Subject: Compact robot vacuum cleaner, 50,000 a year

Hello,

We supply floor-care products to a large appliance manufacturer, which sells them under its own label and asks for 3% off the price every year. For its entry range it now wants a compact robot vacuum cleaner for small flats with hard floors. The finished machine may cost us 30 euros, and it needs neither a map nor an app.

It must run under furniture with 90 mm of clear height and drive between chair legs 350 mm apart. It should weigh no more than 1.8 kg and carry 100 g of dust. It has to sweep right up to skirting boards. Expect an hour's use a day for three years, among hair and grit, at room temperature.

The rating is 7.4 V and 15 W, with one hour's run on a charge. It charges from our existing adaptor, which gives 5 V at 2 A through a 5.5 x 2.1 mm barrel plug.

It must turn away from obstacles, stay off stairs, and stop its wheels when somebody picks it up. The owner must be able to empty it without tools, and to change the battery without opening the main housing. No finger may reach the fan while the dust container is out.

The maker is an injection moulder with its own assembly line. Each mould may have at most two side slides, and there is no capacity for machining metal parts.

Please send us a design that we can take into the next price round.

Regards,
Purchasing, floor care

# The design

**1. What the flat and the rating demand**

The pack holds 7.4 V x 2.6 Ah = 19 Wh, enough for 1.3 h at 15 W. The expected current is 1.8 A, or 13 W. Most of that goes to the 9 W fan, so little is left for further drives. The robot weighs about 1.5 kg, or 15 N, and three years at an hour a day is 1,100 h.

**2. A round body that stays small**

- A round body turns on the spot without catching a corner. It is 278 mm across, 281 mm over the rub strip and 80 mm high.
- A 330 mm body would also pass the chair legs. Its shells would grow by about (330/280)² = 1.39, from 0.7 to 1.0 kg. That uses up the mass allowance and adds plastic to every machine.
- Shell walls are 2 mm. At 3 mm the shells would gain about 0.35 kg and pass the 1.8 kg limit.
- A turning lidar would have only 10 mm above the shell, too little for its turret, and the price has no room for it. The robot therefore finds its way by touch and simple infrared sensors.

**3. Sweeping to a narrow mouth**

A full-width brush roller would lift more from carpet. It needs another motor, however, and would take the battery's place ahead of the mouth. On hard floors two side brushes can bring the dirt to a 60 x 14.5 mm mouth.

- Each brush turns 81 mm from the centre line and reaches 70 mm. The swept width is 2 x (81 + 70) = 302 mm, about 10 mm past the body on each side.
- Nylon tufts are moulded into a PP hub. A square on the spindle drives it, so its screw carries no torque.
- A TPE lip behind the mouth holds the dirt in the air stream.

**4. Air path and dust**

The duct narrows from the mouth to 54 x 10 mm and enters the bin from below, under a rubber flap. A pleated filter of 0.025 m² stands across the bin, and the blower sits behind a bulkhead.

- The 50 mm impeller has nine blades and sits directly on the motor. I estimate 5 l/s at 660 Pa, still to be tested. In the mouth that gives 0.005 / 0.00087 = 5.7 m/s.
- The air leaves through 70 holes of 3 mm in the floor behind the blower. They total 495 mm², so 5 l/s passes at 10.1 m/s, with a dynamic pressure of 0.6 x 10.1² = 61 Pa. In 34 holes of 2 mm, or 107 mm², it would be 47 m/s and about 1,300 Pa, twice what the fan gives.
- The bin lifts out upward between the wheels. A drawer at the rear would put the dust about 80 mm further back, and there is no rear roller to catch a tail-heavy robot.
- Battery, main board, bumper, wheel motors and brush motors all have their weight ahead of the axle for the same reason.

**5. Four drives from five gear moulds**

Brushless motors with bought gearheads would break the price. Brushed can motors drive moulded spur gears instead. Five gear shapes make all 18 gears, in acetal and nylon.

- Wheels: (34/12)³ x 48/12 = 91 to 1. A 6,800 rpm motor gives 75 rpm, or 0.24 m/s on a 62 mm tyre.
- At an assumed 70% efficiency the rated torque is 0.8 mN m x 91 x 0.7 = 0.05 N m, so both wheels push with 2 x 0.05 / 0.031 = 3.2 N.
- At a peak of 0.15 N m the last teeth carry 0.15 / 0.0144 = 10 N. On a 3 mm face of module 0.6, with a form factor of 0.3, that is 10 / (3 x 0.6 x 0.3) = about 19 MPa.
- Brushes: (34/12)² x 4 = 32 to 1, or 150 rpm.
- The wheel axles run in sintered bronze bushes because of the 1,100 h. Each axle is cold-headed with its collar and knurled, so nothing is turned.

**6. Wheels that drop**

A vertical slide would need guides beside the wheel and would move the motor up and down. Here the gear case swings about the motor's axis, and the motor's sleeve is one of its bearings. The leads only follow a 14 degree turn.

- The coil spring gives about 0.40 N/mm x 17 mm = 6.8 N. At the tyre this is 6.8 x 29/46 = 4.3 N, and about 2.8 N after the full 11 mm of drop.
- A finger on the arm presses a switch in the last quarter of the drop, which tells the controller that the robot has been lifted.
- The front stands on a swivelling roller. Its pin snaps into open clips, so that hair can be cleaned off.

**7. Obstacles and stairs**

The bumper covers the front half and moves 3 mm. Two sprung paddles hold it forward, and each cuts a light gate within the first millimetre.

- Each paddle spring gives 0.23 N/mm x 4.5 mm = 1.0 N, or 1.0 x 14/18 = 0.8 N at the bumper. The pair needs 1.6 N at rest and about 2.2 N at full stroke, less than the wheels' 3.2 N.
- At full speed the robot carries 0.5 x 1.5 x 0.24² = 0.043 J, and the springs take only about 0.006 J. Three infrared wall sensors therefore have to slow it before contact. A thin or dark chair leg can escape them, so the bumper's buffers must also be tested at full speed.
- Three cliff sensors look down. The front one is 34 mm ahead of the roller's contact in forward travel, which leaves 0.14 s at full speed. Just after reversing the roller still points forward, and only 22 mm or 0.09 s is left.
- Cliff and wall sensors share one housing and one board, so six sensors need one mould.

**8. Moulding and bought parts**

At 50,000 a year moulds pay for themselves, and ABS serves for the shells.

- The chassis carries wells, posts and bulkhead in one piece. One slide forms its air port.
- Deck, lid, front panel and bumper use two slides each, for hinge bores, hooks or guide slots.
- Tyres are TPE moulded over their hubs. Gaskets are die-cut from soft polyurethane foam of about 4 kPa at 40% squeeze. The port gaskets are squeezed from 4 to 2.6 mm, or 35%, and each presses with at most 641 mm² x 0.004 N/mm² = 2.6 N. A firm foam could keep the bin from sliding home.
- The bumper's band and panes are polycarbonate that passes infrared. The paddles are black acetal, which blocks it.
- Bought parts include motors, battery pack, switches, barrel socket, lid latch, bushes, filter element, tufts and 45 thread-forming screws.

**9. Leads**

All leads plug into one board at the front. Those to the rear run between the bin's bay and the wheel wells, through slots in two ribs. The front wall sensor's lead hangs in a loop, so it can be plugged in with the bumper drawn off.

**10. Assembly**

1. Build the wheel modules, brush drives, blower, bin and top as units.
2. Fit caster, duct, cliff sensors, scraper lip and mouth frame to the chassis.
3. Lower in the wheel modules, brush drives and paddles. Hold the wheels at ride height, set each spring and screw down its cover.
4. Fit battery clamp, blower, switch plate, board and bin.
5. Screw on the top from below with six screws, then slide on the bumper.
6. Fit the button and the front panel, whose pegs keep the bumper in.
7. Fit the battery, its door and the brushes from below.

**11. Service**

Pressing the lid's front edge releases it, and the bin lifts out by two finger pockets. A thin blade frees the battery door, and the pack's plug is reached through the opening.

**12. Check against the brief**

- Height under 90 mm: met, 80 mm.
- Chair legs 350 mm apart: met, 302 mm over the brushes.
- Mass under 1.8 kg: met by estimate at 1.5 kg, or 1.6 kg with dust.
- 100 g of dust: met for gritty dust. The bin holds about 0.22 litres ahead of the filter, so 100 g fit from 0.45 g/ml upward; dry sand has about 1.5. Light fluff fills it sooner: if the buyer counts that too, the bin must grow.
- Skirting boards: the reach is there; pick-up is to be tested.
- 7.4 V, 15 W and one hour: met with a new pack on nominal capacity, 1.3 h at 15 W. One pack will probably not last the three years: at 80% of its capacity the pack still gives 1.0 h, but usual cells reach that after 300 to 500 charges, and daily use asks for 1,100. The owner then changes it through the battery door, so two or three replacement packs are to be expected.
- Adaptor: met. The socket fits, and a step-up charger raises 5 V to 8.4 V.
- Obstacles, stairs and lifting: sensors provided; response to be tested. Stairs are covered only in forward travel: nothing looks down at the rear, so it may reverse only over floor that it has just crossed.
- Emptying and battery change: met.
- Fingers: met. Two crossed bars over the fan's eye would leave openings of about 9 mm, which a small child's finger can enter. Four bars with a rib across them leave slots of 4 mm instead. The small test fingers of IEC 61032 are 8.6 and 5.6 mm thick. The thinner one's round tip sinks in by only 2.8 - √(2.8² - 2²) = 0.8 mm, and the impeller's hub turns 5 mm behind the front of the bars.
- Three years of use: to be tested. The fan motor's brushes are the likely limit. Its maker has to state their life at 1.2 A; below 1,100 h another motor is needed.
- Mould slides and no machining: met on the large mouldings and on all our own steel parts. On small mouldings with hooks or clips, such as the caster fork, the slides still have to be counted. The clip groove in the caster's stem is rolled, because turning it would be machining.
- 30 euros: not costed; the parts list has to be priced before the price round. Shared gears and sensors, brushed motors and the lack of a map serve it.

Trade-offs and open points:

- The bars and their rib close 31% of the fan's eye, where two crossed bars would close 14%. This may cost some suction, which the test of the air flow has to show.
- On a 5 mm door strip the 22 mm roller needs a push of 1.5 times its load, so such strips will probably stop the robot. We must ask the buyer how high the strips in these flats are; 5 mm would call for a larger roller.

design.py (build123d, millimetres) builds the pieces and their assembly, and ends with product, the parts list, where each made piece names the folder of its shop programs. Its other words: bodies: what moves as one, the first standing still; joins: how the copies of a body hold; joints: a tree, each at 0 in the pose drawn; stops: copies that meet at the end of a range; couples: gears, screws, belts and cables; followers: pushed along until they touch; rolls: how it runs on the floor; springs: their two ends; cables: drawn only; order: each copy with the way it comes from, and how far; show: about six seconds of the product at work; along: threaded on before the wire is fixed; limbs: a latch, tab or flap that bends as part of its piece; yearly: how many are made in a year; spec: the ratings, loads, sizes and flows of such a product; drives: what moves each axis; tools: tool points with their payload. Part 1 of 4:

FILE: design.py
"""Compact robot vacuum cleaner: two sprung drive wheels, a caster, two side brushes, a bin and a blower. It faces -y; +x is its left."""
from contextlib import contextmanager
from functools import cache
from math import acos, asin, atan2, cos, degrees, dist, hypot, log, pi, radians, sin, sqrt, tan

from build123d import *


SIDES = {"left": 1, "right": -1}
WALL, THIN = 2.0, 1.6  # shells; inner housings
DRAFT, RIB_DRAFT = 1.0, 0.6  # degrees
PILOT, CLEAR = {2.2: 1.75, 2.6: 2.05, 2.9: 2.3}, {2.2: 2.5, 2.6: 2.9, 2.9: 3.3}  # holes for thread-forming screws
BOSS_D, GRIP = 5.4, 5
TIGHT, FLAT = 0.03, 0.5  # interference of small press fits; depth of the flat on a motor's shaft

# Body
BODY_R, HEIGHT, SHOULDER_R = 139, 80, 12
BASE, FLAT_R, RIM_Z, NOSE_R = 12, 119, 24, 133  # underside, its flat, the chassis' rim, and that rim behind the bumper
FLOOR = BASE + WALL
SHELL_Y, COLLAR_R = 11, 124  # where the rear shell begins; inner edge of the white rim
DECK_Z, DECK_R, DECK_Y = 75.5, 130, 1.5  # dark surround: top, radius and centre of its front half
DECK_UNDER = DECK_Z - WALL
PANEL_R, PANEL_TOP, PANEL_UNDER, SEAM_Y, SEAM = 115, 78.5, 75.9, -56, 0.5
BUTTON_Y, BUTTON_D, RING_D, BUTTON_WELL_Z = -90.5, 15.5, 19.5, 71
KEY_GAP, KEY_TRAVEL, KEY_SOLID = 0.3, 0.9, 1.3  # idle way of the button; its switch closes at 0.5, is pressed so far, and would be solid at the last
BUTTON_TRAVEL, LAMP_Y = KEY_GAP + KEY_TRAVEL, BUTTON_Y - 10.2  # the lamp lies under the ring's foot
STRUT_AT, STRUT_D = (8.5, -93), 3.6  # struts above and below the board take a foot on the button past the switch
FRONT_SLOPE = [(FLAT_R, BASE), (126, 18.5), (127, 20), (NOSE_R - 0.1, 20.3), (NOSE_R, RIM_Z)]
REAR_SLOPE = [(FLAT_R, BASE), (136.5, 19), (BODY_R - 0.1, 22), (BODY_R, RIM_Z)]
SCREW_WELLS = [(22.5, -123, 7.6), (126.5, 0, 7.6), (96.7, 44, 10.5)]  # x, y and bore of the wells for the six main screws
WELL_TOP = 49
SCALLOP_AT, SCALLOP_D = (94.5, -92.5), 10  # in the rim, beside each brush
SHELL_EAR_R, SHELL_EAR_Z, SHELL_EAR_ANGLES = 119, 67, (14, 54, 126, 166)

# Bumper
BUMPER_Z, BUMPER_END, LIP_R, BUMPER_TRAVEL = 17, 5.5, 131, 3
END_FLARE = 4  # degrees
BAND_Z, BAND_T, BAND_END = (38.5, 63), 1.8, -21
WINDOW_Z, WINDOW_Y, WINDOW_R, WINDOW_SUNK = (41, 60), (-86, -26), 8, 0.3
STRIP_Z, STRIP_T, STRIP_END = (28.5, 34.8), 2, -11
GUIDE_AT, GUIDE_D, GUIDE_PLAY = (40, -100), 5, 0.6  # posts of the front panel in the bumper's slots, and the room over its tabs
BUFFER_Z = (27, 35)  # ribs that end the bumper's stroke on the two front columns
WALL_SENSOR_ANGLES = (0, 56, -56)  # from straight ahead: one behind the band and one behind each pane
PANEL_HOOK_AT, PANEL_CATCH_Z = (70, -76), 64.5
PADDLE_AT, PADDLE_Z, PADDLE_NOSE, NOSE_D, FLAG_REACH, PADDLE_SPRING_Y, PADDLE_SEAT_X = (30, -110), 35, (18, -11), 5, 25, -96, 14.5
FLAG_LEAD = 2.7  # the flag's edge stands so far ahead of its arm's middle, and cuts the beam after 0.8 of the bumper's stroke
PADDLE_SPRING = dict(wire=0.4, outer=5, active_coils=10, free_length=18.5, fitted_length=14)
BUTTON_SPRING = dict(wire=0.5, outer=8, active_coils=4, free_length=9, fitted_length=6)

# Lid
HINGE_Y, HINGE_Z, LID_OPEN, TROUGH_X, TROUGH_Z = 104, 73.4, 95, 55.2, 60
CHEEK_X, CHEEK_W, HINGE_W, KNUCKLE_T, RELIEF_Z = 25, 5.2, 10, 2.2, 76.6  # a cheek of the deck stands in a relief between two knuckles of the lid
HINGE_PIN_X, HINGE_PIN_L, PIN_GUIDE_X = CHEEK_X - HINGE_W / 2 - 0.3, 40, 60  # each pin reaches from its stop to its guide in the trough's end
MAGNET_AT, MAGNET_Z = (0, -47), 73.3
LATCH_D, LATCH_L, LATCH_PUSH, LATCH_POP = 10, 15, 1.2, 5  # pressed down so far, the push latch lets go and lifts the lid's edge clear of the panel
LATCH_Z, TRAY_Z, LID_REST_Y = MAGNET_Z - LATCH_PUSH - 0.3 - LATCH_L, PANEL_UNDER - LATCH_PUSH - 0.2, 8  # ahead of its rests the lid bends to work the latch

# Underside
CLIFFS = [(0, -124, 0), (103, -72, 60), (-103, -72, 120)]  # x, y, turn
CLIFF_L, CLIFF_W, CLIFF_Z, CLIFF_TOP, CLIFF_PITCH, CLIFF_WIRES_X = 23, 7, 15, 22.3, 11, 9.6
CLIFF_TIP = CLIFF_Z - 0.8
BLANK_AT, BLANK_L, BLANK_W = (36.5, -93), 21, 18
MOUTH_W, MOUTH_Y, MOUTH_SCREW = 60, (-31.2, -16.7), (33.3, -4.5)
WING_LINE = [(-47.5, -33.7), (-30.5, MOUTH_Y[1]), (30.5, MOUTH_Y[1]), (47.5, -33.7)]  # front face of the scraper lip
LIP_T, LIP_Z, FRAME_W = 1.2, 1.5, 9.7
VENT_AT, VENT_PITCH, VENT_ROWS, VENT_D = (35, 100.6), (4.4, 4.4), (7, 7, 7, 7, 7), 3  # 495 mm2 in all: 10 m/s at 5 l/s
SOUNDER_AT, MOP_SLOT_AT, LABEL_Y = (78, 75), (50.6, 101), 39.5
DOOR_X, DOOR_Y = 41, (-76, -33.2)
DOOR_CATCH_Z, DOOR_HOOK_W = 26, 14

# Gearing, module 0.5 with a last stage of 0.6
MODULE, LAST_MODULE, PINION_TEETH, CLUSTER_TEETH, OUTPUT_TEETH, SHIFT, BACKLASH = 0.5, 0.6, 12, 34, 48, 0.3, 0.12
CENTRES, LAST_CENTRES = MODULE * (PINION_TEETH + CLUSTER_TEETH) / 2, LAST_MODULE * (PINION_TEETH + OUTPUT_TEETH) / 2
STAGE, LAST_STAGE = CLUSTER_TEETH / PINION_TEETH, OUTPUT_TEETH / PINION_TEETH
GEAR_Z, GEAR_STEP, GEAR_FACE, OUTPUT_FACE, PIN_D, PIN_Z, PIN_STEP = 2.3, 2.4, 2, 3, 2, 0.8, 0.5
PINION_Z, SHAFT_L = GEAR_Z - 0.1, 7.6
MOTOR_SCREWS, FAN_MOTOR_SCREWS = 17, 16  # tapped pairs in the faces of 370, 500 and 385 can motors

# Drive wheels
WHEEL_D, TYRE_W, WHEEL_X, AXLE_Y, LUGS, HUB_D = 62, 16, 93, 3, 40, 53
AXLE_Z, AXLE_D, AXLE_L, AXLE_FROM, HUB_GRIP = WHEEL_D / 2, 5, 29, -13, 7.5
AXLE_END_D, AXLE_COLLAR, GEAR_HUB = 4.5, (6.8, 1), 3  # the wheel's end passes the bush with its knurl; the gear's hub stops on the collar
BUSH_D, BUSH_L, BUSH_FLANGE, BUSH_TIGHT = 8, 3, (10, 1), 0.08
JOURNAL_D = AXLE_D - 0.06  # runs as headed and plated in the 5 H7 bore of ISO 2795 bushes
CASE_X, PIVOT_Y, PIVOT_Z, DROOP, CASE_R = 102, -43, 36, 14, (14, 17.5)  # the gear case swings about the motor's axis
ARM_L, ARM_SLOPE = hypot(AXLE_Y - PIVOT_Y, PIVOT_Z - AXLE_Z), degrees(atan2(PIVOT_Z - AXLE_Z, AXLE_Y - PIVOT_Y))
WHEEL_CASE_SCREWS, WHEEL_CASE_RIBS = [(-8.5, 0), (19.5, -12.2), (31.5, 13)], (13, 24, 28, 33, 46)
SLEEVE_D, SLEEVE_L, TRUNNION_D, LUG_TIP, LUG_T = 27.6, 21, 6, 25.5, 4
WHEEL_WELL = [(81.7, -59.6, 3), (120.1, -59.6, 4), (120.1, 23, 3), (104.1, 23), (104.1, 36.8, 3), (81.7, 36.8, 3)]
OPENING_Y, COVER_TOP, COVER_SCREWS = -34, 67.6, [(76.5, -18), (125.5, -24), (110.5, 30)]
EAR_T, EAR_SPIGOT, HOOD_Z = 3.5, 1, 53.6  # the posts enter the cover's ears by the spigot; top of the cover's low front
SPRING_AT, SPRING_Z, SPRING_FENCE = (109.5, -14), 50, 3.5
WHEEL_SPRING = dict(wire=0.7, outer=9, active_coils=9, free_length=33, fitted_length=COVER_TOP - THIN - SPRING_Z)  # 4.3 N at the tyre, 2.8 N at its full drop of 11 mm
FINGER_W, FINGER_T, FINGER_TOP = 6, 3, 58.5  # a finger on the arm presses the drop switch in the last quarter of the drop
DROP_SWITCH, DROP_SWITCH_AT, DROP_STROKE, DROP_PEG_X = (12.8, 6.5, 5.8), (CASE_X + FINGER_W / 2, -32.3), 2, 3.25

# Side brushes
BRUSH_AT, BRUSH_R, BRUSH_HUB_D, TUFTS, TUFT_D, TUFT_Z, TUFT_SLOPE, BRUSH_POSE = (81, -81), 70, 24, 3, 4.4, 9, 10, -28
ROOT_R, SPINDLE_D, SQUARE, SQUARE_Z = (8, 16), 7, 4.6, (7.6, 11.6)
HUB_LUG_R, RING_Z = 14.5, BASE - 1  # a stub between two arms; foot of the chassis' ring, 1 mm over the arms
TUFT_LIFT = 4.4  # the floor bends the tips up by so much
BRUSH_CASE_Z, BRUSH_CASE_R, BRUSH_CASE_TURN = 38, 17, 35
BRUSH_PINS = (34, -26)  # angles of the clusters about the motor; the first one's pinion clears the spindle's wheel by 0.8
BRUSH_CASE_L = CENTRES * cos(radians(BRUSH_PINS[1])) + sqrt(LAST_CENTRES**2 - (CENTRES * sin(radians(BRUSH_PINS[1]))) ** 2)
BRUSH_CASE_SCREWS, BRUSH_CASE_EARS = [(-11.5, 0), (43.6, 8.5)], [(21.6, -20.5), (-18.3, 9)]

# Caster
CASTER_Y, CASTER_WELL_R, CASTER_POSE, TRAIL, ROLLER_D, ROLLER_W, CORE_D = -96, 21.3, 155, 6, 22, 20, 14
DOME_Z, FORK_ROOF, THRUST_Z, THRUST_R, SOCKET_TOP, STEM_D, STEM_TOP = 32, 23.3, 28.5, 3.2, 46, 4, 48.5

# Air path
GASKET_T, GASKET_GAP, PORT_GASKET_T, PORT_GAP = 3, 2.1, 4, 2.6  # soft foam, free and fitted
DUCT_TOP, INLET = 35, (54, 10, -23)  # inlet width, length and y
BIN_W, BIN_Y, BIN_STEP_Y, BIN_TOP, BIN_CATCH_X, BIN_CATCH_Z, BIN_LIFT = 100, (-33, 58), 1.5, 66.5, 52.8, 57, 70
SHELF_Z, BIN_COVER_Z = DUCT_TOP + GASKET_GAP, BIN_TOP + 1.4
FILTER_Y, FILTER_T, FILTER_GRID = 33.5, 14, (6, 3)
SEAL_W, SEAL_STEP, SEAL_Z = 3.05, 2.15, 2.5  # foam round the filter, free and fitted, and where it lies on the frame
FAN_Z, PORT_D, BULKHEAD_Y, BULKHEAD_T, BAY_X = 42.5, 28, 61.45, 2.2, 56
SCROLL_T, IMPELLER_D, IMPELLER_Z, BLADE_H, BLADES, EYE_D = 14, 50, 4.6, 6, 9, 27.2  # 5 l/s at 660 Pa: 6 m/s in the mouth, 9.5 at the top of the duct
SCROLL_BACK, OUTLET_X = 12, (21.5, 35.8)  # the channel also runs behind the impeller, round the motor
BLOWER_Y = BULKHEAD_Y + BULKHEAD_T / 2 + PORT_GAP + WALL + SCROLL_T  # the fan motor's face
SCROLL_SCREWS, BLOWER_EAR, BLOWER_EAR_Z, CRADLE_Y, CRADLE_D = [(-22.6, 23.1), (-22.9, -21.2), (28.8, 21.3)], (44, 4.5), 34, 95.3, 34

# Electrics
PACK_Y, PACK, PACK_Z, CLAMP_SCREW_X = -52.5, (68, 37, 19), 16, 45  # two 18650 cells and their protection board; changed through the door below
CLAMP_Z = PACK_Z + PACK[2]
BOARD_Z, BOARD_T, BOARD_W, BOARD_Y = 51, 1.6, 82, (-118.5, -39)
BOARD_TOP, FRONT_POST, REAR_POST, GATE_AT, KEY_H = BOARD_Z + BOARD_T, (16, -106), (29, -46), (26.5, PADDLE_AT[1] + FLAG_REACH), 5
JST = {"ZH": (1.5, 3, 3.5, 5.6, 1), "PH": (2, 3.9, 4.5, 8, 2), "XH": (2.5, 4.9, 5.75, 9.8, 3), "VH": (3.96, 3.9, 19, 9.4, 10)}  # pitch, length beyond the pins, width, height, amperes
PLUG_X, POWER_PLUG_X, VH_BACK = 37.5, 26.5, 1.5  # the VH plugs lie flat and begin so far behind their pins; the pack's hangs under the board, over the door
PLUGS = {  # series, pins, x, y, turn
    "left wheel": ("PH", 8, PLUG_X, -50, 90), "left cliff": ("PH", 3, PLUG_X, -88, 90), "left brush": ("PH", 2, PLUG_X, -97, 90),
    "right wheel": ("PH", 8, -PLUG_X, -50, 90), "right cliff": ("PH", 3, -PLUG_X, -88, 90), "right brush": ("PH", 2, -PLUG_X, -97, 90),
    "battery": ("VH", 3, -11, -63.5, 0), "switch": ("VH", 3, -POWER_PLUG_X, -67, 270), "fan": ("VH", 2, POWER_PLUG_X, -65, 90),
    "charger": ("XH", 2, -PLUG_X, -78.5, 90), "sounder": ("ZH", 2, 18, -44, 0), "front cliff": ("PH", 3, 16.5, -114.5, 0), "bumper": ("PH", 9, 0, -114.5, 0)}
PLATE_TURN, PLATE_R, PLATE_W, PLATE_H, SWITCH_X, JACK_X = 40, 129.5, 41, 22, -8, 12
GUIDE_RIB_Y, GUIDE_RIB_X, GUIDE_RIB_Z = 15, 67, 30

REARWARD = Plane(origin=(0, 0, 0), x_dir=(-1, 0, 0), z_dir=(0, 1, 0))
CUT, KEEP, ASIDE = Mode.SUBTRACT, Mode.INTERSECT, Mode.PRIVATE
UP = (Align.CENTER, Align.CENTER, Align.MIN)


# ---------------------------------------------------------------- sketches and features that recur

def pair(x, y):
    return [(x, y), (-x, y)]


def polar(r, angle, about=(0, 0)):
    return (about[0] + r * cos(radians(angle)), about[1] + r * sin(radians(angle)))


def lean(height, draft=RIB_DRAFT):
    return height * tan(radians(draft))


def beside(line, gap):
    """The line that runs a gap to the left of a line of points."""
    normals = [((a[1] - b[1]) / dist(a, b), (b[0] - a[0]) / dist(a, b)) for a, b in zip(line, line[1:])]
    corners = zip(line, normals[:1] + normals, normals + normals[-1:])
    return [tuple(p[k] + gap * (m[k] + n[k]) / (1 + m[0] * n[0] + m[1] * n[1]) for k in (0, 1)) for p, m, n in corners]


def outline(*corners, grow=0):
    """A flat shape through corners (x, y) or (x, y, radius)."""
    with BuildSketch() as shape:
        Polygon(*[c[:2] for c in corners], align=None)
        for x, y, radius in [c for c in corners if len(c) == 3]:
            fillet(shape.vertices().sort_by_distance((x, y, 0))[0], radius)
        if grow:
            offset(amount=grow, kind=Kind.INTERSECTION)
    return shape.sketch


def oblongs(length, width, radius=0, *spots):
    """Rectangles with round corners at spots (x, y) or (x, y, turn)."""
    with BuildSketch() as shape:
        with Locations(*[Location(s[:2], s[2] if len(s) == 3 else 0) for s in spots or [(0, 0)]]):
            RectangleRounded(length, width, radius) if radius else Rectangle(length, width)
    return shape.sketch


def span(x0, x1, y0, y1, radius=0):
    return oblongs(abs(x1 - x0), abs(y1 - y0), radius, ((x0 + x1) / 2, (y0 + y1) / 2))


def discs(d, *spots):
    with BuildSketch() as shape:
        with Locations(*spots or [(0, 0)]):
            Circle(d / 2)
    return shape.sketch


def link(a, ra, b, rb):
    """Two circles and the tangents between them."""
    way, flare = degrees(atan2(b[1] - a[1], b[0] - a[0])), degrees(acos((ra - rb) / dist(a, b)))
    with BuildSketch() as shape:
        with BuildLine():
            first = ThreePointArc(polar(ra, way + flare, a), polar(ra, way + 180, a), polar(ra, way - flare, a))
            second = ThreePointArc(polar(rb, way - flare, b), polar(rb, way, b), polar(rb, way + flare, b))
            Line(first @ 1, second @ 0)
            Line(second @ 1, first @ 0)
        make_face()
    return shape.sketch


def both(sketch):
    with BuildSketch() as shape:
        add(sketch)
        mirror(about=Plane.YZ)
    return shape.sketch


waiting = []


@contextmanager
def together(mode):
    """The features drawn inside join the part, or are cut from it, in one step."""
    waiting.append([])
    yield
    add(waiting.pop(), mode=mode)


def feature(solids, mode):
    if mode == ASIDE:
        return Part(solids) if len(solids) > 1 else solids[0]
    waiting[-1].extend(solids) if waiting else add(solids, mode=mode)


def pad(sketch, z0, z1, draft=0, mode=Mode.ADD, on=Plane.XY):
    """Extrudes a sketch from z0 to z1, narrowing by the draft."""
    solids = extrude([f if f.normal_at().Z > 0 else -f for f in sketch.faces()], abs(z1 - z0), taper=draft, mode=ASIDE).solids()
    solids = [solid if solid.center().Z * (z1 - z0) > 0 else solid.mirror(Plane.XY) for solid in solids]
    return feature([on.location * Pos(0, 0, z0) * solid for solid in solids], mode)


def turned(*profile, at=((0, 0),), half=False, mode=Mode.ADD):
    """Revolves a profile of (r, z) or (r, z, radius) about upright axes; half gives the front half only."""
    solid = revolve(Plane.XZ * outline(*profile), -Axis.Z if half else Axis.Z, 180 if half else 360, mode=ASIDE)
    return feature([Pos(*spot) * solid for spot in at], mode)


def pegs(spots, z0, z1, d, mode=Mode.ADD):
    """Drafted round pegs that stand on z0 and measure d at their tips."""
    return turned((0, z0), (d / 2 + lean(abs(z1 - z0)), z0), (d / 2, z1), (0, z1), at=spots, mode=mode)


def holes(spots, z0, z1, d, lead=0, draft=0):
    """Cored holes that open at z0, with a lead-in there, and measure d at z1."""
    wide = d / 2 + lean(abs(z1 - z0) - lead, draft)
    mouth = [(wide + lead, z0), (wide, z0 + (lead if z1 > z0 else -lead))] if lead else [(wide, z0)]
    turned((0, z0), *mouth, (d / 2, z1), (0, z1), at=spots, mode=CUT)


def pilots(spots, z0, z1, screw=2.6):
    """Drafted holes that have the pilot's size where the screw's tip grips."""
    holes(spots, z0, z1, PILOT[screw] - 2 * lean(abs(z1 - z0) - GRIP), 0.4, RIB_DRAFT)


def d_section(d):
    return discs(d) & span(-d, d / 2 - FLAT, -d, d)


def d_bore(z0, z1, d):
    """Goes on a motor's shaft as far as the end of its flat."""
    holes([(0, 0)], z0, z0 + 0.4, d, lead=0.3)
    pad(d_section(d), z0, z1, 0, CUT)


def mirrored(shape, about):
    with BuildPart() as other:
        mirror(shape, about)
    return other.part


# ---------------------------------------------------------------- chassis

def wing(front, back, tip=0):
    """A band along the scraper lip and its two wings, between two distances behind its face."""
    rear = beside(WING_LINE, back)[::-1]
    return outline(*beside(WING_LINE, front), *[(*p, tip) if tip and k in (0, 3) else p for k, p in enumerate(rear)])


def duct_outline(grow):
    x, (y0, y1) = MOUTH_W / 2 + grow, MOUTH_Y
    return outline((-x, y0 - grow, 6 + grow), (x, y0 - grow, 6 + grow), (x, y1 + grow, 1 + grow), (-x, y1 + grow, 1 + grow))


def brush_frame(side):
    """Origin on the face of the brush motor, x toward the brush, z down."""
    x, y = polar(-BRUSH_CASE_L, BRUSH_CASE_TURN, BRUSH_AT)
    along = polar(1, BRUSH_CASE_TURN)
    return Plane((side * x, y, BRUSH_CASE_Z), (side * along[0], along[1], 0), (0, 0, -1)).location


BRUSH_POSTS = [tuple((brush_frame(1) * Pos(*ear)).position)[:2] for ear in BRUSH_CASE_EARS]
BRUSH_POST_Z = BRUSH_CASE_Z - (GEAR_Z + 2 * GEAR_STEP + OUTPUT_FACE + 0.4 + WALL)
LUG_STOP_Z = PIVOT_Z - (LUG_TIP - PIVOT_Y) * sin(radians(DROOP)) - LUG_T * cos(radians(DROOP))


@cache
def chassis_hull(inset=0):
    """The pan as a solid, or the room that lies an inset inside it and runs out at the top."""
    top = HEIGHT + 20 if inset else RIM_Z
    with BuildPart() as hull:
        for slope, keep in ((FRONT_SLOPE, Keep.TOP), (REAR_SLOPE, Keep.BOTTOM)):
            line = beside([(0, BASE), *slope], inset)
            rim = [(line[-1][0] + lean(top - RIM_Z, DRAFT), top)]
            split(turned(*line[:-1], *rim, (0, top), mode=ASIDE), Plane.XZ.offset(0.5 - SHELL_Y - inset), keep, mode=Mode.ADD)
        thin = min(inset, 1.5)
        pad(oblongs(CLIFF_L + 4 - 2 * thin, CLIFF_W + 5 - 2 * thin, 3.5 - thin, *CLIFFS), RIM_Z, CLIFF_Z + inset, DRAFT)  # flats for the cliff sensors
        ring = BRUSH_HUB_D / 2 + 1.5 - thin
        foot = BASE + inset if inset else RING_Z
        turned((0, foot), (ring, foot), (ring + 0.2, RIM_Z - 1), (0, RIM_Z - 1), at=pair(*BRUSH_AT))  # rings round the brush hubs
        if not inset:
            flat = turned((0, BASE - 2), (FLAT_R - 2.5, BASE - 2), (FLAT_R + 0.2, BASE + 0.5), (0, BASE + 0.5), mode=ASIDE)
            add([flat & turned((0, RING_Z + 0.2), (17, RING_Z + 0.2), (28, BASE), (28, BASE + 0.3), (0, BASE + 0.3), at=[spot], mode=ASIDE) for spot in pair(*BRUSH_AT)])
    return hull.part


def screw_well(bore, grow):
    """Profile of a well for a main screw, or of the column a wall outside it."""
    top = WELL_TOP - WALL + grow * WALL / 1.8
    return (0, BASE - 1), (bore / 2 + grow, BASE - 1), (bore / 2 + grow - lean(top - BASE, DRAFT), top), (0, top)


def caster_dome(grow, foot=BASE - 1):
    top = DOME_Z - WALL + grow * WALL / 1.8
    return (0, foot), (CASTER_WELL_R + grow, foot), (CASTER_WELL_R + grow - lean(top - foot, DRAFT), top, 1 + grow), (0, top)


def wheel_openings():
    rear = [corner for corner in WHEEL_WELL if corner[1] > OPENING_Y]
    return both(outline((WHEEL_WELL[0][0], OPENING_Y - THIN, 3), (WHEEL_WELL[1][0], OPENING_Y - THIN, 3), *rear, grow=-THIN - 0.1))


def door_outline(grow):
    """The battery door's seam, which passes round the caster's dome."""
    return span(-DOOR_X - grow, DOOR_X + grow, DOOR_Y[0] - grow, DOOR_Y[1] + grow, 3 + grow) - discs(2 * (CASTER_WELL_R + 2.2 - grow), (0, CASTER_Y))


def door_recess(mode=ASIDE):
    """The door's place in the floor, which runs into the duct's."""
    return pad(door_outline(SEAM / 2) + span(1 - MOUTH_W / 2, MOUTH_W / 2 - 1, DOOR_Y[1] - 1, DOOR_Y[1] + 3), BASE - 1, FLOOR + 0.05, 0, mode)


def scallops(mode=ASIDE):
    return pad(discs(SCALLOP_D, *pair(*SCALLOP_AT)), BASE + 4, RIM_Z, DRAFT, mode)


def post(spots, top, bottom=FLOOR):
    """Screw posts on the chassis' floor, cored down to it."""
    foot, pilot = FLOOR - 0.5, PILOT[2.6] / 2 + lean(GRIP)
    turned((0, foot), (BOSS_D / 2 + lean(top - foot), foot), (BOSS_D / 2, top), (pilot + 0.4, top), (pilot, top - 0.4), (pilot - lean(top - bottom), bottom + 0.2),
           (0, bottom + 0.2),
           at=[p for spot in spots for p in pair(*spot)])


@cache
def chassis_wheel_wells():
    """Walls round the wheels with the saddles of the swinging gear cases, and the columns of the main screws"""
    root = FLOOR - 0.5
    (side_x, side_y, _), (rear_x, rear_y, _) = SCREW_WELLS[1:]
    with BuildPart() as well:
        with together(Mode.ADD):
            pad(outline(*WHEEL_WELL, grow=lean(PIVOT_Z - root)), root, PIVOT_Z, RIB_DRAFT)
            pad(span(side_x - 7.5, side_x - 2, side_y - 3.6, side_y + 3.6), root, PIVOT_Z - 0.5, RIB_DRAFT)
            pad(span(rear_x - 4.2, rear_x + 4.2, rear_y - 8.2, rear_y - 4), root, PIVOT_Z - 0.5, RIB_DRAFT)
            for x, y, bore in SCREW_WELLS:
                turned(*screw_well(bore, 1.8), at=[(x, y)])
        with together(CUT):
            pad(outline(*WHEEL_WELL, grow=-THIN), PIVOT_Z, BASE - 2, RIB_DRAFT)
            pad(discs(SLEEVE_D + 0.3, (PIVOT_Y, PIVOT_Z)), BAY_X, WHEEL_X, on=Plane.YZ)
            pad(discs(TRUNNION_D + 0.3, (PIVOT_Y, PIVOT_Z)), CASE_X, BODY_R, on=Plane.YZ)
            pad(span(CASE_X - 1, CASE_X + 13.6, LUG_TIP - 6, LUG_TIP + 1), PIVOT_Z + 1, LUG_STOP_Z, DRAFT)  # this notch's floor ends the wheel's drop
            holes([(x, y) for x, y, _ in SCREW_WELLS], WELL_TOP, WELL_TOP - 3, CLEAR[2.9])
        add(chassis_hull(0.8), mode=KEEP)
        mirror(about=Plane.YZ)
    return well.part


@cache
def chassis_rim_fittings():
    """Posts, ribs and slots that stand on the pan's slope"""
    root, slots = FLOOR - 0.5, Plane.XY.rotated((0, 0, PLATE_TURN))
    with BuildPart() as fittings:
        with together(Mode.ADD):
            post(COVER_SCREWS[1:2], PIVOT_Z + EAR_SPIGOT, RIM_Z - 1)
            post(BRUSH_POSTS[1:], BRUSH_POST_Z, FLOOR + 4.4)
            pad(both(span(11.4, 12.6, CRADLE_Y, BODY_R - 5)), root, FLOOR + 5, RIB_DRAFT)
            pad(oblongs(4.2, 7.6, 0, *pair(PLATE_W / 2 + 3, PLATE_R)), root, RIM_Z + 18, RIB_DRAFT, on=slots)
        pad(oblongs(PLATE_W + 5.9, WALL + 0.6, 0, (0, PLATE_R + 1)), RIM_Z + 19, RIM_Z, RIB_DRAFT, CUT, slots)  # the switch plate slides in
        add(chassis_hull(0.8), mode=KEEP)
        with BuildPart() as lip:  # locates the rear shell
            turned((BODY_R - 3.7, RIM_Z - 4), (BODY_R - 1.5, RIM_Z - 2), (BODY_R - 1.5, RIM_Z - 0.5), (BODY_R - 2.25, RIM_Z - 0.5), (BODY_R - 2.35, RIM_Z + 2.5),
                   (BODY_R - 3.55, RIM_Z + 2.5))
            split(bisect_by=Plane.XZ.offset(-SHELL_Y - 6), keep=Keep.BOTTOM)
            pad(span(-PLATE_W / 2 - 7, PLATE_W / 2 + 7, FLAT_R, BODY_R + 1), RIM_Z + 3, BASE, DRAFT, CUT, slots)
    return fittings.part


@cache
def chassis_floor_fittings():
    """Walls, posts and ribs that stand on the pan's flat"""
    root = FLOOR - 0.5
    jamb, reach = DOOR_X + SEAM / 2, DOOR_HOOK_W / 2 + 2
    key_x, key_y = BIN_W / 2 - 6, BIN_STEP_Y + lean(SHELF_Z - root, DRAFT) - 0.05
    with BuildPart() as fittings:
        with together(Mode.ADD):
            # bay of the bin, the bulkhead behind it, and ribs with cable ways
            pad(oblongs(2 * BAY_X + 2, BULKHEAD_T + 2 * lean(FAN_Z - root), 0, (0, BULKHEAD_Y)), root, DECK_UNDER - 0.5, RIB_DRAFT)
            pad(both(span(BIN_W / 2 + 0.1, BIN_W / 2 + 1.9, -20, BULKHEAD_Y)), root, SHELF_Z + 1, RIB_DRAFT)
            pad(both(span(BIN_W / 2 + 1, WHEEL_WELL[0][0] + 0.5, GUIDE_RIB_Y - 0.8, GUIDE_RIB_Y + 0.8)), root, GUIDE_RIB_Z, RIB_DRAFT)
            pad(oblongs(1.6, 7, 0, *pair(key_x, key_y - 3.5)), root, FLOOR + 8, DRAFT)  # these wedge the bin back on its port gasket
            # posts of the wheel covers, the blower and the brush drives; the fan motor's cradle
            post(COVER_SCREWS[::2], PIVOT_Z + EAR_SPIGOT)
            post([(BLOWER_EAR[0], BLOWER_Y + BLOWER_EAR[1])], BLOWER_EAR_Z)
            post(BRUSH_POSTS[:1], BRUSH_POST_Z)
            pad(oblongs(28, 1.9, 0, (0, CRADLE_Y)), root, BLOWER_EAR_Z, RIB_DRAFT)
            # caster dome with its socket, the board's posts and the paddles' posts and spring seats
            turned(*caster_dome(1.8, root), at=[(0, CASTER_Y)])
            pegs([(0, CASTER_Y)], DOME_Z - 1, SOCKET_TOP, 8)
            pegs(pair(*FRONT_POST), DOME_Z - 2, BOARD_Z, BOSS_D)
            pegs(pair(*STRUT_AT), DOME_Z - 1, BOARD_Z, STRUT_D)
            pad(both(span(PADDLE_SEAT_X - THIN, PADDLE_SEAT_X + 4.5, PADDLE_SPRING_Y - 4.2, PADDLE_SPRING_Y + 4.2)), DOME_Z - 1, PADDLE_Z + 3, RIB_DRAFT)
            pegs(pair(*PADDLE_AT), root, PADDLE_Z + 8, 3.6)
            for size in ((7.6, 1.3), (1.3, 7.6)):
                pad(oblongs(*size, 0, *pair(*PADDLE_AT)), root, PADDLE_Z - 2.55, RIB_DRAFT)
            # posts of the battery clamp, catches and ledges of the battery door, and the sounder's ring
            post([(CLAMP_SCREW_X, PACK_Y)], CLAMP_Z)
            pad(both(span(jamb, jamb + 1.9, PACK_Y - reach, PACK_Y + reach)), root, DOOR_CATCH_Z, RIB_DRAFT)
            for y in (DOOR_Y[0] + 7, DOOR_Y[1] - 5):
                pad(oblongs(4.5, 6, 0, *pair(jamb + 0.25, y)), root, FLOOR + THIN)
            turned((10.15, root), (11.45, root), (11.35, FLOOR + 3), (10.25, FLOOR + 3), at=[SOUNDER_AT])
        with together(CUT):
            pad(discs(PORT_D, (0, FAN_Z)), BULKHEAD_Y - 3, BULKHEAD_Y + 3, on=REARWARD)
            pad(oblongs(12, 4, 0, *pair(GUIDE_RIB_X, GUIDE_RIB_Y)), GUIDE_RIB_Z + 1, GUIDE_RIB_Z - 7, 3)
            for side in SIDES.values():
                pad(outline((key_y, FLOOR + 3), (key_y, FLOOR + 9), (key_y - 3, FLOOR + 9)), side * (key_x - 2), side * (key_x + 2), on=Plane.YZ)
            pad(discs(CRADLE_D, (0, FAN_Z)), CRADLE_Y - 2, CRADLE_Y + 2, on=REARWARD)
            pad(both(span(PADDLE_SEAT_X - 0.05, PADDLE_SEAT_X + 6, PADDLE_SPRING_Y - 2.8, PADDLE_SPRING_Y + 2.8)), PADDLE_Z + 4, PADDLE_Z - 2.6, RIB_DRAFT)
            pilots(pair(*FRONT_POST), BOARD_Z, DOME_Z)
            holes([(0, CASTER_Y)], SOCKET_TOP, THRUST_Z, STEM_D + 0.2, draft=RIB_DRAFT)
    return fittings.part


@cache
def make_chassis():
    hull, room = chassis_hull(), chassis_hull(WALL)
    fittings = [chassis_wheel_wells(), chassis_rim_fittings(), chassis_floor_fittings()]
    (vent_x, vent_y), (across, along) = VENT_AT, VENT_PITCH
    with BuildSketch() as seams:  # round the wheel motors' rooms
        rooms = both(outline((61, -61, 6), (126, -61), (126, OPENING_Y), (95, OPENING_Y), (95, -19.5), (61, -19.5, 8)))
        add(offset(rooms, 0.5, kind=Kind.INTERSECTION, mode=ASIDE))
        add(offset(rooms, -0.5, kind=Kind.INTERSECTION, mode=ASIDE), mode=CUT)
        Circle(125, mode=KEEP)
    with BuildPart() as chassis:
        add(hull)
        add([room, pad(seams.sketch, BASE - 2, BASE + 7, 0, ASIDE) - Pos(0, 0, 0.7) * hull], mode=CUT)
        with together(Mode.ADD):  # seats of the cliff sensors and the duct
            feature([pad(oblongs(CLIFF_L + 2, CLIFF_W + 2.6, 2.4, *CLIFFS), FLOOR - 0.5, CLIFF_Z + WALL, 0, ASIDE) & hull], Mode.ADD)
            pad(wing(-1.5, FRAME_W + 1.5), FLOOR - 0.5, FLOOR + 1)
            pad(discs(11, *pair(*MOUTH_SCREW)), FLOOR - 0.5, FLOOR + 1)
        with together(CUT):
            # wheel openings and brush seats
            pad(wheel_openings(), PIVOT_Z, BASE - 2, RIB_DRAFT)
            turned((0, BASE - 2), (BRUSH_HUB_D / 2 + 0.5, BASE - 2), (BRUSH_HUB_D / 2 + 0.5, BASE + 0.5), (SPINDLE_D / 2 + 0.7, BASE + 0.5), (SPINDLE_D / 2 + 0.7, FLOOR + 1),
                   (0, FLOOR + 1), at=pair(*BRUSH_AT))
            scallops(CUT)
            # cliff windows; contact blanks and the ramps ahead of them
            pad(oblongs(CLIFF_L + 0.2, CLIFF_W + 0.2, 1.6, *CLIFFS), BASE - 2, CLIFF_Z + WALL + 0.1)
            pad(oblongs(BLANK_L, BLANK_W, 2.5, *pair(*BLANK_AT)), BASE - 1, FLOOR + 0.1)
            for side in SIDES.values():
                pad(outline((-103, BASE - 0.1), (-118, BASE + 0.9), (-118, BASE - 1), (-103, BASE - 1)), side * 24, side * 48, on=Plane.YZ)
            # mouth, with the recess for its frame
            pad(wing(-0.2, FRAME_W + 0.3, 6), BASE - 1, BASE + 1)
            holes(pair(*MOUTH_SCREW), BASE - 1, BASE + 1, 8)
            holes(pair(*MOUTH_SCREW), BASE, FLOOR + 2, CLEAR[2.6])
            pad(duct_outline(1.7), BASE - 1, FLOOR + 2)
            # exhaust, sounder holes and mop slots
            holes([p for k, rows in enumerate(VENT_ROWS) for row in range(rows) for p in pair(vent_x - k * across, vent_y + k * 1.2 + row * along)], BASE - 1, RIM_Z - 2, VENT_D)
            holes([SOUNDER_AT, *[polar(4.5, a, SOUNDER_AT) for a in range(0, 360, 60)]], BASE - 1, FLOOR + 1, 1.8)
            pad(oblongs(4.5, 10.5, 0.5, *pair(*MOP_SLOT_AT)), BASE - 1, FLOOR + 1)
        add(fittings)
        with together(CUT):  # wells of the main screws and of the caster, which leaves a thrust boss
            for x, y, bore in SCREW_WELLS:
                turned(*screw_well(bore, 0), at=pair(x, y))
            r = STEM_D / 2 + 0.15
            turned(*caster_dome(0)[:-1], (4, DOME_Z - WALL), (THRUST_R, THRUST_Z), (r + 0.4, THRUST_Z), (r, THRUST_Z + 0.4), (r, DOME_Z), (0, DOME_Z), at=[(0, CASTER_Y)])
            door_recess(CUT)
    return chassis.part


def pack_section(grow=0):
    cells, r = (PACK[1] - PACK[2]) / 2, PACK[2] / 2 + grow
    return link((-cells, 0), r, (cells, 0), r)


@cache
def make_battery_door():
    """Tray under the pack. A hook at each end snaps over the chassis, and a blade slid up the seam frees it."""
    edge, x, y = DOOR_X - SEAM / 2, PACK[0] / 2 + 0.3, PACK_Y - PACK[1] / 2 - 0.3
    with BuildPart() as door:
        pad(door_outline(-SEAM / 2), FLOOR, BASE)
        pocket = [(x - 8, y), (x, y), (x, DOOR_Y[1] - 2)]
        pad(both(outline(*pocket, *beside(pocket, -1.4)[::-1])), FLOOR, FLOOR + 12, RIB_DRAFT)
        cradles = pad(oblongs(1.3, PACK[1] + 0.8, 0, *pair(x - 2.5, PACK_Y)), FLOOR, PACK_Z + 6, RIB_DRAFT, ASIDE)
        add(cradles - pad(pack_section(0.3), -DOOR_X, DOOR_X, 0, ASIDE, Plane((0, PACK_Y, PACK_Z + PACK[2] / 2), (0, 1, 0), (1, 0, 0))))
        hook = [(edge - 1.7, FLOOR), (edge - 1.4, DOOR_CATCH_Z + 3.5), (edge - 0.2, DOOR_CATCH_Z + 3.5), (edge + 1.2, DOOR_CATCH_Z + 0.6), (edge + 1.2, DOOR_CATCH_Z),
                (edge + 0.15, DOOR_CATCH_Z), (edge, FLOOR)]
        for side in SIDES.values():
            pad(outline(*[(side * a, z) for a, z in hook]), PACK_Y - DOOR_HOOK_W / 2, PACK_Y + DOOR_HOOK_W / 2, on=REARWARD)
    return door.part


def make_contact_blank():
    with BuildPart() as blank:
        pad(oblongs(BLANK_L - 0.8, BLANK_W - 0.8, 2.1), 0, -WALL)
        pad(oblongs(BLANK_L + 2.4, BLANK_W + 2.4, 3), 0, 1.2)  # flange
        pad(oblongs(BLANK_L - 4, BLANK_W - 4, 1), 1.2, -0.4, 0, CUT)
    return blank.part


def label_outline():
    return outline((-35, -14), (-32, -17), (35, -17), (35, 17), (-35, 17))


def make_label():
    with BuildPart() as label:
        pad(label_outline(), 0, 0.2)
    return label.part


# ---------------------------------------------------------------- top

@cache
def shell_ring(inset=0):
    """The rear wall with its round shoulder and the rim's inner face as a solid ring, or the room an inset inside it."""
    foot, crest, hem = RIM_Z - bool(inset), HEIGHT - inset, SHELL_EAR_Z - WALL
    wall = [(BODY_R - inset, foot), (BODY_R - inset - lean(crest - foot), crest, (SHOULDER_R - 1 - inset * 1.2))]
    rim = [(COLLAR_R + 2.4 + inset * 0.55, crest), (COLLAR_R + inset, DECK_Z + 1 - inset * 0.3), (COLLAR_R + inset - lean(12), hem)]
    return turned(*wall, *rim, (COLLAR_R + 1, hem), (COLLAR_R + 1, foot), mode=ASIDE)


def switch_notch():
    top = RIM_Z + PLATE_H + 0.1
    notch = outline((-PLATE_W / 2 - 0.5, RIM_Z - 2), (PLATE_W / 2 + 0.5, RIM_Z - 2), (PLATE_W / 2 + 0.2, top, 2), (-PLATE_W / 2 - 0.2, top, 2))
    return Rot(0, 0, PLATE_TURN) * pad(notch, PLATE_R, BODY_R + 2, 0, ASIDE, REARWARD)


SHELL_EARS = [polar(SHELL_EAR_R, a) for a in SHELL_EAR_ANGLES]


@cache
def make_rear_shell():
    with BuildPart() as shell:
        for side in SIDES.values():  # returns that close the two ends
            pad(span(side * (DECK_R + 1), side * (BODY_R - 1.2), SHELL_Y + 1.2, SHELL_Y + 3.2), HEIGHT, RIM_Z + 3, RIB_DRAFT)
        add(shell_ring(1), mode=KEEP)
        add(shell_ring() - shell_ring(WALL))
        split(bisect_by=Plane((0, SHELL_Y, RIM_Z), z_dir=(0, 1, -lean(1))))
        for angle, ear in zip(SHELL_EAR_ANGLES, SHELL_EARS):  # ears for the deck's screws
            pad(outline((SHELL_EAR_R - 4.5, -4.5, 4), (COLLAR_R + 1, -4.5), (COLLAR_R + 1, 4.5), (SHELL_EAR_R - 4.5, 4.5, 4)), SHELL_EAR_Z - WALL, SHELL_EAR_Z,
                on=Plane.XY.rotated((0, 0, angle)))
        holes(SHELL_EARS, SHELL_EAR_Z - 3, SHELL_EAR_Z + 1, CLEAR[2.6])
        add(switch_notch(), mode=CUT)
    return shell.part


def open_lid_y(face, z):
    """Where the lid's face at that height, once open, passes through z."""
    return HINGE_Y + (face - HINGE_Z - (z - HINGE_Z) * cos(radians(LID_OPEN))) / sin(radians(LID_OPEN))


def trough_outline(grow=0):
    """The pocket into which the lid's rear edge dips."""
    rear = open_lid_y(PANEL_TOP, DECK_Z) + 0.4
    with BuildSketch() as shape:
        with BuildLine():
            arc = ThreePointArc((47, rear), (0, PANEL_R + 2), (-47, rear))
            FilletPolyline(arc @ 1, (-TROUGH_X, rear), (-TROUGH_X, HINGE_Y - 5), (TROUGH_X, HINGE_Y - 5), (TROUGH_X, rear), arc @ 0, radius=1.5)
        make_face()
        if grow:
            offset(amount=grow, kind=Kind.INTERSECTION)
    return shape.sketch


def hinge_bore(side, *profile):
    """A bore along the lid's hinge through points (x, diameter)."""
    bore = turned((0, profile[0][0]), *[(d / 2, x) for x, d in profile], (0, profile[-1][0]), mode=ASIDE)
    return Plane((0, HINGE_Y, HINGE_Z), (0, 1, 0), (side, 0, 0)).location * bore


def cheek_bore(side):
    """The hinge pin's seat with its lead-in, and its guide through the trough's end."""
    face, seat, guide = CHEEK_X + CHEEK_W / 2, PIN_D - TIGHT, PIN_D + 0.4
    return hinge_bore(side, (face - CHEEK_W - 1, seat), (face - 0.7, seat), (face - 0.2, guide), (PIN_GUIDE_X - 0.5, guide), (PIN_GUIDE_X, guide + 0.3), (2 * DECK_R, guide + 0.3))


def cheek_reliefs():
    return oblongs(HINGE_W - 2 * KNUCKLE_T, 12, 0, *pair(CHEEK_X, HINGE_Y + 5))


def knuckle_bore(side):
    face, bore = CHEEK_X + HINGE_W / 2, PIN_D + 0.2
    return hinge_bore(side, (face - HINGE_W - 1, bore), (face - 0.5, bore), (face, bore + 1), (BODY_R, bore + 1))


def lid_tray(grow=0):
    """Where the deck is sunk under the lid's front."""
    return discs(2 * (PANEL_R + 0.6 + grow)) & span(-BODY_R, BODY_R, SEAM_Y - 0.8 - grow, LID_REST_Y - 18 + grow)


DECK_SPRUE_AT, BAY_FRONT = (0, SEAM_Y - 5), BIN_Y[0] - THIN - 0.05

@cache
def make_deck():
    with BuildPart() as deck:
        pad(discs(2 * DECK_R, (0, DECK_Y)), DECK_UNDER, DECK_Z)
        chamfer(deck.edges().group_by(Axis.Z)[-1], 0.8)
        split(bisect_by=Plane.XZ.offset(1 - SHELL_Y))
        pad(discs(2 * COLLAR_R - 0.5), DECK_UNDER, DECK_Z)
        # rests for the panel and the lid
        turned((PANEL_R - 5, DECK_Z), (PANEL_R - 3.5, DECK_Z), (PANEL_R - 3.5, PANEL_UNDER), (PANEL_R - 5, PANEL_UNDER))
        pad(span(-TROUGH_X - 12, TROUGH_X + 12, HINGE_Y - 16, BODY_R), DECK_Z, HEIGHT, 0, CUT)
        pad(span(-BODY_R, BODY_R, SEAM_Y - 0.8, LID_REST_Y), DECK_Z, HEIGHT, 0, CUT)
        pad(discs(7, DECK_SPRUE_AT, *pair(60, DECK_SPRUE_AT[1])), DECK_Z, PANEL_UNDER)
        # tray into which the lid's front is pressed to open it
        pad(lid_tray(1), DECK_UNDER, TRAY_Z - WALL)
        pad(lid_tray(), DECK_Z, TRAY_Z, 0, CUT)
        # bay of the bin
        front, rear = BAY_FRONT, BULKHEAD_Y - 1.4
        pad(outline((-BAY_X - WALL, rear), (-BAY_X - WALL, front - WALL, 8), (BAY_X + WALL, front - WALL, 8), (BAY_X + WALL, rear),
                    (BAY_X, rear), (BAY_X, front, 6), (-BAY_X, front, 6), (-BAY_X, rear)), DECK_UNDER, SHELF_Z + 2, RIB_DRAFT)
        pad(outline((-BAY_X, BULKHEAD_Y - 0.6), (-BAY_X, front, 6), (BAY_X, front, 6), (BAY_X, BULKHEAD_Y - 0.6)), DECK_UNDER, HEIGHT, 0, CUT)
        pad(outline((-BAY_X, LID_REST_Y), (-BAY_X, front, 6), (BAY_X, front, 6), (BAY_X, LID_REST_Y)), TRAY_Z - WALL, DECK_UNDER, 0, CUT)
        pad(outline((front, TRAY_Z - WALL), (front, TRAY_Z), (front - 1.5, TRAY_Z)), 6 - BAY_X, BAY_X - 6, 0, CUT, Plane.YZ)  # leads the bin's rim back
        # hinge: the open lid's rear edge stops low on the cheeks' backs
        pad(trough_outline(THIN), DECK_UNDER, TROUGH_Z - THIN, RIB_DRAFT)
        pad(trough_outline(), DECK_Z, TROUGH_Z, RIB_DRAFT, CUT)
        tail = sqrt(PANEL_R**2 - (CHEEK_X - CHEEK_W / 2) ** 2) - HINGE_Y
        stop = open_lid_y(RELIEF_Z, HINGE_Z - tail - 0.2) + lean(HINGE_Z - tail - TROUGH_Z)
        profile = outline((HINGE_Y - 6, TROUGH_Z - 1), (stop + 0.3, TROUGH_Z - 1), (stop + 0.3, DECK_Z, 2.5), (HINGE_Y - 6, DECK_Z))
        for side in SIDES.values():
            cheek = pad(span(side * CHEEK_X - CHEEK_W / 2, side * CHEEK_X + CHEEK_W / 2, HINGE_Y - 5.7, stop), TROUGH_Z - 0.5, DECK_Z, RIB_DRAFT, ASIDE)
            add(cheek & pad(profile, -BAY_X, BAY_X, 0, ASIDE, Plane.YZ))
            pad(span(side * (HINGE_PIN_X - 1.9), side * (HINGE_PIN_X + lean(HINGE_Z - TROUGH_Z)), HINGE_Y - 5.7, HINGE_Y + 1), TROUGH_Z - 0.5, HINGE_Z + 1.4, RIB_DRAFT)  # the pin's stop
            pad(span(side * (TROUGH_X + 1), side * PIN_GUIDE_X, HINGE_Y - 2.7, HINGE_Y + 2.7), DECK_UNDER, HINGE_Z - 2.7)
            add(cheek_bore(side), mode=CUT)
        # button well with its struts, latch pocket, holes and catches for the front panel
        turned((0, BUTTON_WELL_Z - THIN), (13, BUTTON_WELL_Z - THIN), (13.1, DECK_UNDER), (0, DECK_UNDER), at=[(0, BUTTON_Y)])
        turned((0, BUTTON_WELL_Z), (11.4, BUTTON_WELL_Z), (11.5, DECK_Z), (0, DECK_Z), at=[(0, BUTTON_Y)], mode=CUT)
        pegs([(0, BUTTON_Y)], BUTTON_WELL_Z - 1, BUTTON_WELL_Z - 6, 7)
        holes([(0, BUTTON_Y)], BUTTON_WELL_Z, BUTTON_WELL_Z - 7, 4.3, lead=0.4)
        pegs(pair(*STRUT_AT), BUTTON_WELL_Z - 1, BOARD_TOP + 0.2, STRUT_D)
        holes([(0, LAMP_Y)], BUTTON_WELL_Z, BUTTON_WELL_Z - 3, 2)  # lets the lamp light the ring
        pegs([MAGNET_AT], DECK_UNDER, LATCH_Z - THIN, LATCH_D + 0.1 + 2 * THIN)
        holes([MAGNET_AT], TRAY_Z, LATCH_Z, LATCH_D + 0.1, 0.4, RIB_DRAFT)
        holes(pair(*GUIDE_AT), DECK_Z, DECK_UNDER, GUIDE_D + 0.3, lead=0.4)
        x, y = PANEL_HOOK_AT
        pad(both(span(x + 0.9, x + 2.5, y - 5, y + 5)), DECK_UNDER, PANEL_CATCH_Z, RIB_DRAFT)
        pad(both(span(x - 2, x + 0.9, y - 4.4, y + 4.4)), DECK_Z, DECK_UNDER, 0, CUT)
        # bosses for the main screws and for the rear shell
        main = [p for x, y, _ in SCREW_WELLS for p in pair(x, y)]
        pegs(main, DECK_UNDER, WELL_TOP, 5.8)
        pilots(main, WELL_TOP, DECK_UNDER, 2.9)
        pegs(SHELL_EARS, DECK_UNDER, SHELL_EAR_Z, BOSS_D)
        pilots(SHELL_EARS, SHELL_EAR_Z, DECK_UNDER + 0.3)
    return deck.part


def top_plate(keep):
    """The front or the rear part of the glossy disc."""
    turned((0, PANEL_UNDER), (PANEL_R, PANEL_UNDER), (PANEL_R, PANEL_TOP, 1), (0, PANEL_TOP))
    split(bisect_by=Plane.XZ.offset(-SEAM_Y + (SEAM if keep == Keep.TOP else -SEAM) / 2), keep=keep)


@cache
def make_front_panel():
    with BuildPart() as panel:
        top_plate(Keep.TOP)
        holes([(0, BUTTON_Y)], PANEL_UNDER, PANEL_TOP, RING_D + 0.2)
        pegs(pair(*GUIDE_AT), PANEL_UNDER, DECK_UNDER - 5.5, GUIDE_D - 0.1)
        holes(pair(*GUIDE_AT), DECK_UNDER - 5.5, PANEL_UNDER, 2.3, draft=RIB_DRAFT)
        x, y = PANEL_HOOK_AT
        for side in SIDES.values():  # snap hooks, ramped both ways so that the panel can be prised off
            hook = [(x - 0.8, PANEL_UNDER), (x - 0.55, PANEL_CATCH_Z - 3), (x + 0.6, PANEL_CATCH_Z - 3), (x + 1.6, PANEL_CATCH_Z - 1), (x + 1.6, PANEL_CATCH_Z - 0.6),
                    (x + 0.7, PANEL_CATCH_Z + 0.3), (x + 0.7, PANEL_UNDER)]
            pad(outline(*[(side * a, z) for a, z in hook]), y - 4, y + 4, on=REARWARD)
    return panel.part


@cache
def make_lid():
    with BuildPart() as lid:
        top_plate(Keep.BOTTOM)
        knuckle = outline((HINGE_Y - 4.5, PANEL_UNDER), (HINGE_Y - 2.8, HINGE_Z - 2.8, 2.8), (HINGE_Y + 2, HINGE_Z - 2.8, 2.8), (HINGE_Y + 6.5, PANEL_UNDER))
        pad(cheek_reliefs(), PANEL_UNDER, RELIEF_Z, 0, CUT)
        for side in SIDES.values():
            for x in (CHEEK_X - HINGE_W / 2, CHEEK_X + HINGE_W / 2 - KNUCKLE_T):
                pad(knuckle, side * x, side * (x + KNUCKLE_T), on=Plane.YZ)
            add(knuckle_bore(side), mode=CUT)
        pad(both(span(34, 35.3, LID_REST_Y, 45)), PANEL_UNDER, BIN_COVER_Z + THIN, RIB_DRAFT)  # ribs that keep the bin down
        pegs([MAGNET_AT], PANEL_UNDER, MAGNET_Z + 0.1, 8.4)
        holes([MAGNET_AT], MAGNET_Z, MAGNET_Z + 3, 6.1)
    return lid.part


def pin_profile(d, length):
    return [(0, 0), (0.42 * d, 0), (d / 2, 0.12 * d), (d / 2, length - 0.12 * d), (0.42 * d, length), (0, length)]


def make_hinge_pin():
    """Knurled where it is pressed into the deck's cheek"""
    with BuildPart() as pin:
        turned(*pin_profile(PIN_D, HINGE_PIN_L))
    return pin.part


def make_button():
    r, top, skirt = BUTTON_D / 2, PANEL_TOP + 0.3, BUTTON_WELL_Z + BUTTON_TRAVEL
    tip, under = BOARD_TOP + KEY_H + KEY_GAP, BUTTON_WELL_Z + BUTTON_SPRING["fitted_length"]
    with BuildPart() as button:
        turned((0, top), (r - 0.05, top, 0.5), (r, DECK_Z - 0.5), (r + 1.1, DECK_Z - 0.5), (r + 1.05, skirt), (r - 0.6, skirt), (r - 1.5, DECK_Z - 1.5), (r - 1.6, under),
               (2.1, under), (1.85, tip), (0, tip))  # skirt and stem
    return button.part


def make_button_ring():
    """Light guide round the button; its shoulder is the button's upper stop."""
    r, inner = RING_D / 2, BUTTON_D / 2 + 0.2
    with BuildPart() as ring:
        turned((inner + 0.05, PANEL_TOP + 0.1), (r, PANEL_TOP + 0.1, 0.4), (r, PANEL_UNDER), (11.1, PANEL_UNDER), (11.2, BUTTON_WELL_Z),
               (inner + 1.3, BUTTON_WELL_Z), (inner + 1.2, DECK_Z - 0.5), (inner, DECK_Z - 0.5))
    return ring.part


def make_switch_plate():
    """Recessed plate for the master switch and the charging socket"""
    with BuildPart() as plate:
        pad(oblongs(PLATE_W + 5, PLATE_H, 1), 0, WALL)
        pad(oblongs(PLATE_W, PLATE_H, 2.2), WALL, 7.7, DRAFT)
        pad(oblongs(PLATE_W - 2.6, PLATE_H - 2.6, 1), 7.7, WALL, DRAFT, CUT)
        pad(oblongs(19.2, 12.9, 0, (SWITCH_X, 0)), 0, WALL, 0, CUT)  # cut-out of a KCD1 rocker
        holes([(JACK_X, 0)], 0, WALL, 8.2)
    return plate.part


# ---------------------------------------------------------------- bumper

def round_ended(z, end, grow=0):
    """Side outline of a band that runs round the front and ends in a round at y = end."""
    radius = (z[1] - z[0]) * 0.52 + grow
    return link((end + grow - radius, sum(z) / 2), radius, (-2 * BODY_R, sum(z) / 2), radius)


def band_blank(grow=0):
    (low, high), inner = BAND_Z, BODY_R - BAND_T
    out = BODY_R + 5 * grow
    ring = turned((inner, low + 0.15 - grow), (out, low - grow), (out, high + grow), (inner, high - 0.15 + grow), half=True, mode=ASIDE)
    return ring & pad(round_ended(BAND_Z, BAND_END, grow), -2 * BODY_R, 2 * BODY_R, 0, ASIDE, Plane.YZ)


BUMPER_OUTSIDE = [(LIP_R, BUMPER_Z), (BODY_R, BUMPER_Z + 1.1, 5.5), (BODY_R, HEIGHT - 1.8, SHOULDER_R), (COLLAR_R + 1.5, HEIGHT)]
BUMPER_INSIDE = [(COLLAR_R, HEIGHT - 1.2), (COLLAR_R, HEIGHT - 1.9), (BODY_R - WALL, HEIGHT - 3.7, SHOULDER_R - WALL), (BODY_R - WALL, BAND_Z[1] + 3),
                 (BODY_R - 3.5, BAND_Z[1] + 1),
                 (BODY_R - 3.5, BAND_Z[0] - 1), (BODY_R - WALL, BAND_Z[0] - 3), (BODY_R - WALL, BUMPER_Z + 2.75, 3.5), (LIP_R, BUMPER_Z + 1.9)]


def half_ring(*profile, mode=Mode.ADD):
    """A section swept round the front, and straight on to the bumper's two ends, which flare so that they leave the mould."""
    section = Rot(0, 0, -END_FLARE) * Plane.XZ.location * outline(*profile)
    end = extrude(section, BODY_R / 4, dir=(*polar(1, 90 - END_FLARE), 0), mode=ASIDE)
    solid = revolve(section, -Axis.Z, 180 - 2 * END_FLARE, mode=ASIDE) + [end, end.mirror(Plane.YZ)]
    return feature([solid.split(Plane.XZ.offset(-BUMPER_END))], mode)


def guide_slots():
    """Their rear ends hold the bumper in; their front ends stay clear."""
    (x, y), room = GUIDE_AT, BUMPER_TRAVEL + 0.5
    return oblongs(GUIDE_D + 0.8, GUIDE_D + room, 2, *pair(x, y - room / 2))


# A wall sensor is the cliff sensor's housing and board, stood on end with its nose against the infrared-passing band or pane
WALL_SENSORS = [Plane((*polar(BODY_R - BAND_T - 0.05 + CLIFF_TIP, a - 90), sum(BAND_Z) / 2), (0, 0, 1), (*polar(-1, a - 90), 0)) for a in WALL_SENSOR_ANGLES]


def sensor_port(angle):
    """Seen from the front: the way of a wall sensor through the wall behind the band, which the mould forms along its pull."""
    xs = [polar(r, angle - 90)[0] + side * (CLIFF_W + 0.2) / 2 * cos(radians(angle)) for r in (BODY_R - 3.6, BODY_R - BAND_T) for side in SIDES.values()]
    return span(min(xs), max(xs), (sum(BAND_Z) - CLIFF_L - 0.1) / 2, (sum(BAND_Z) + CLIFF_L + 0.1) / 2, 0.5)
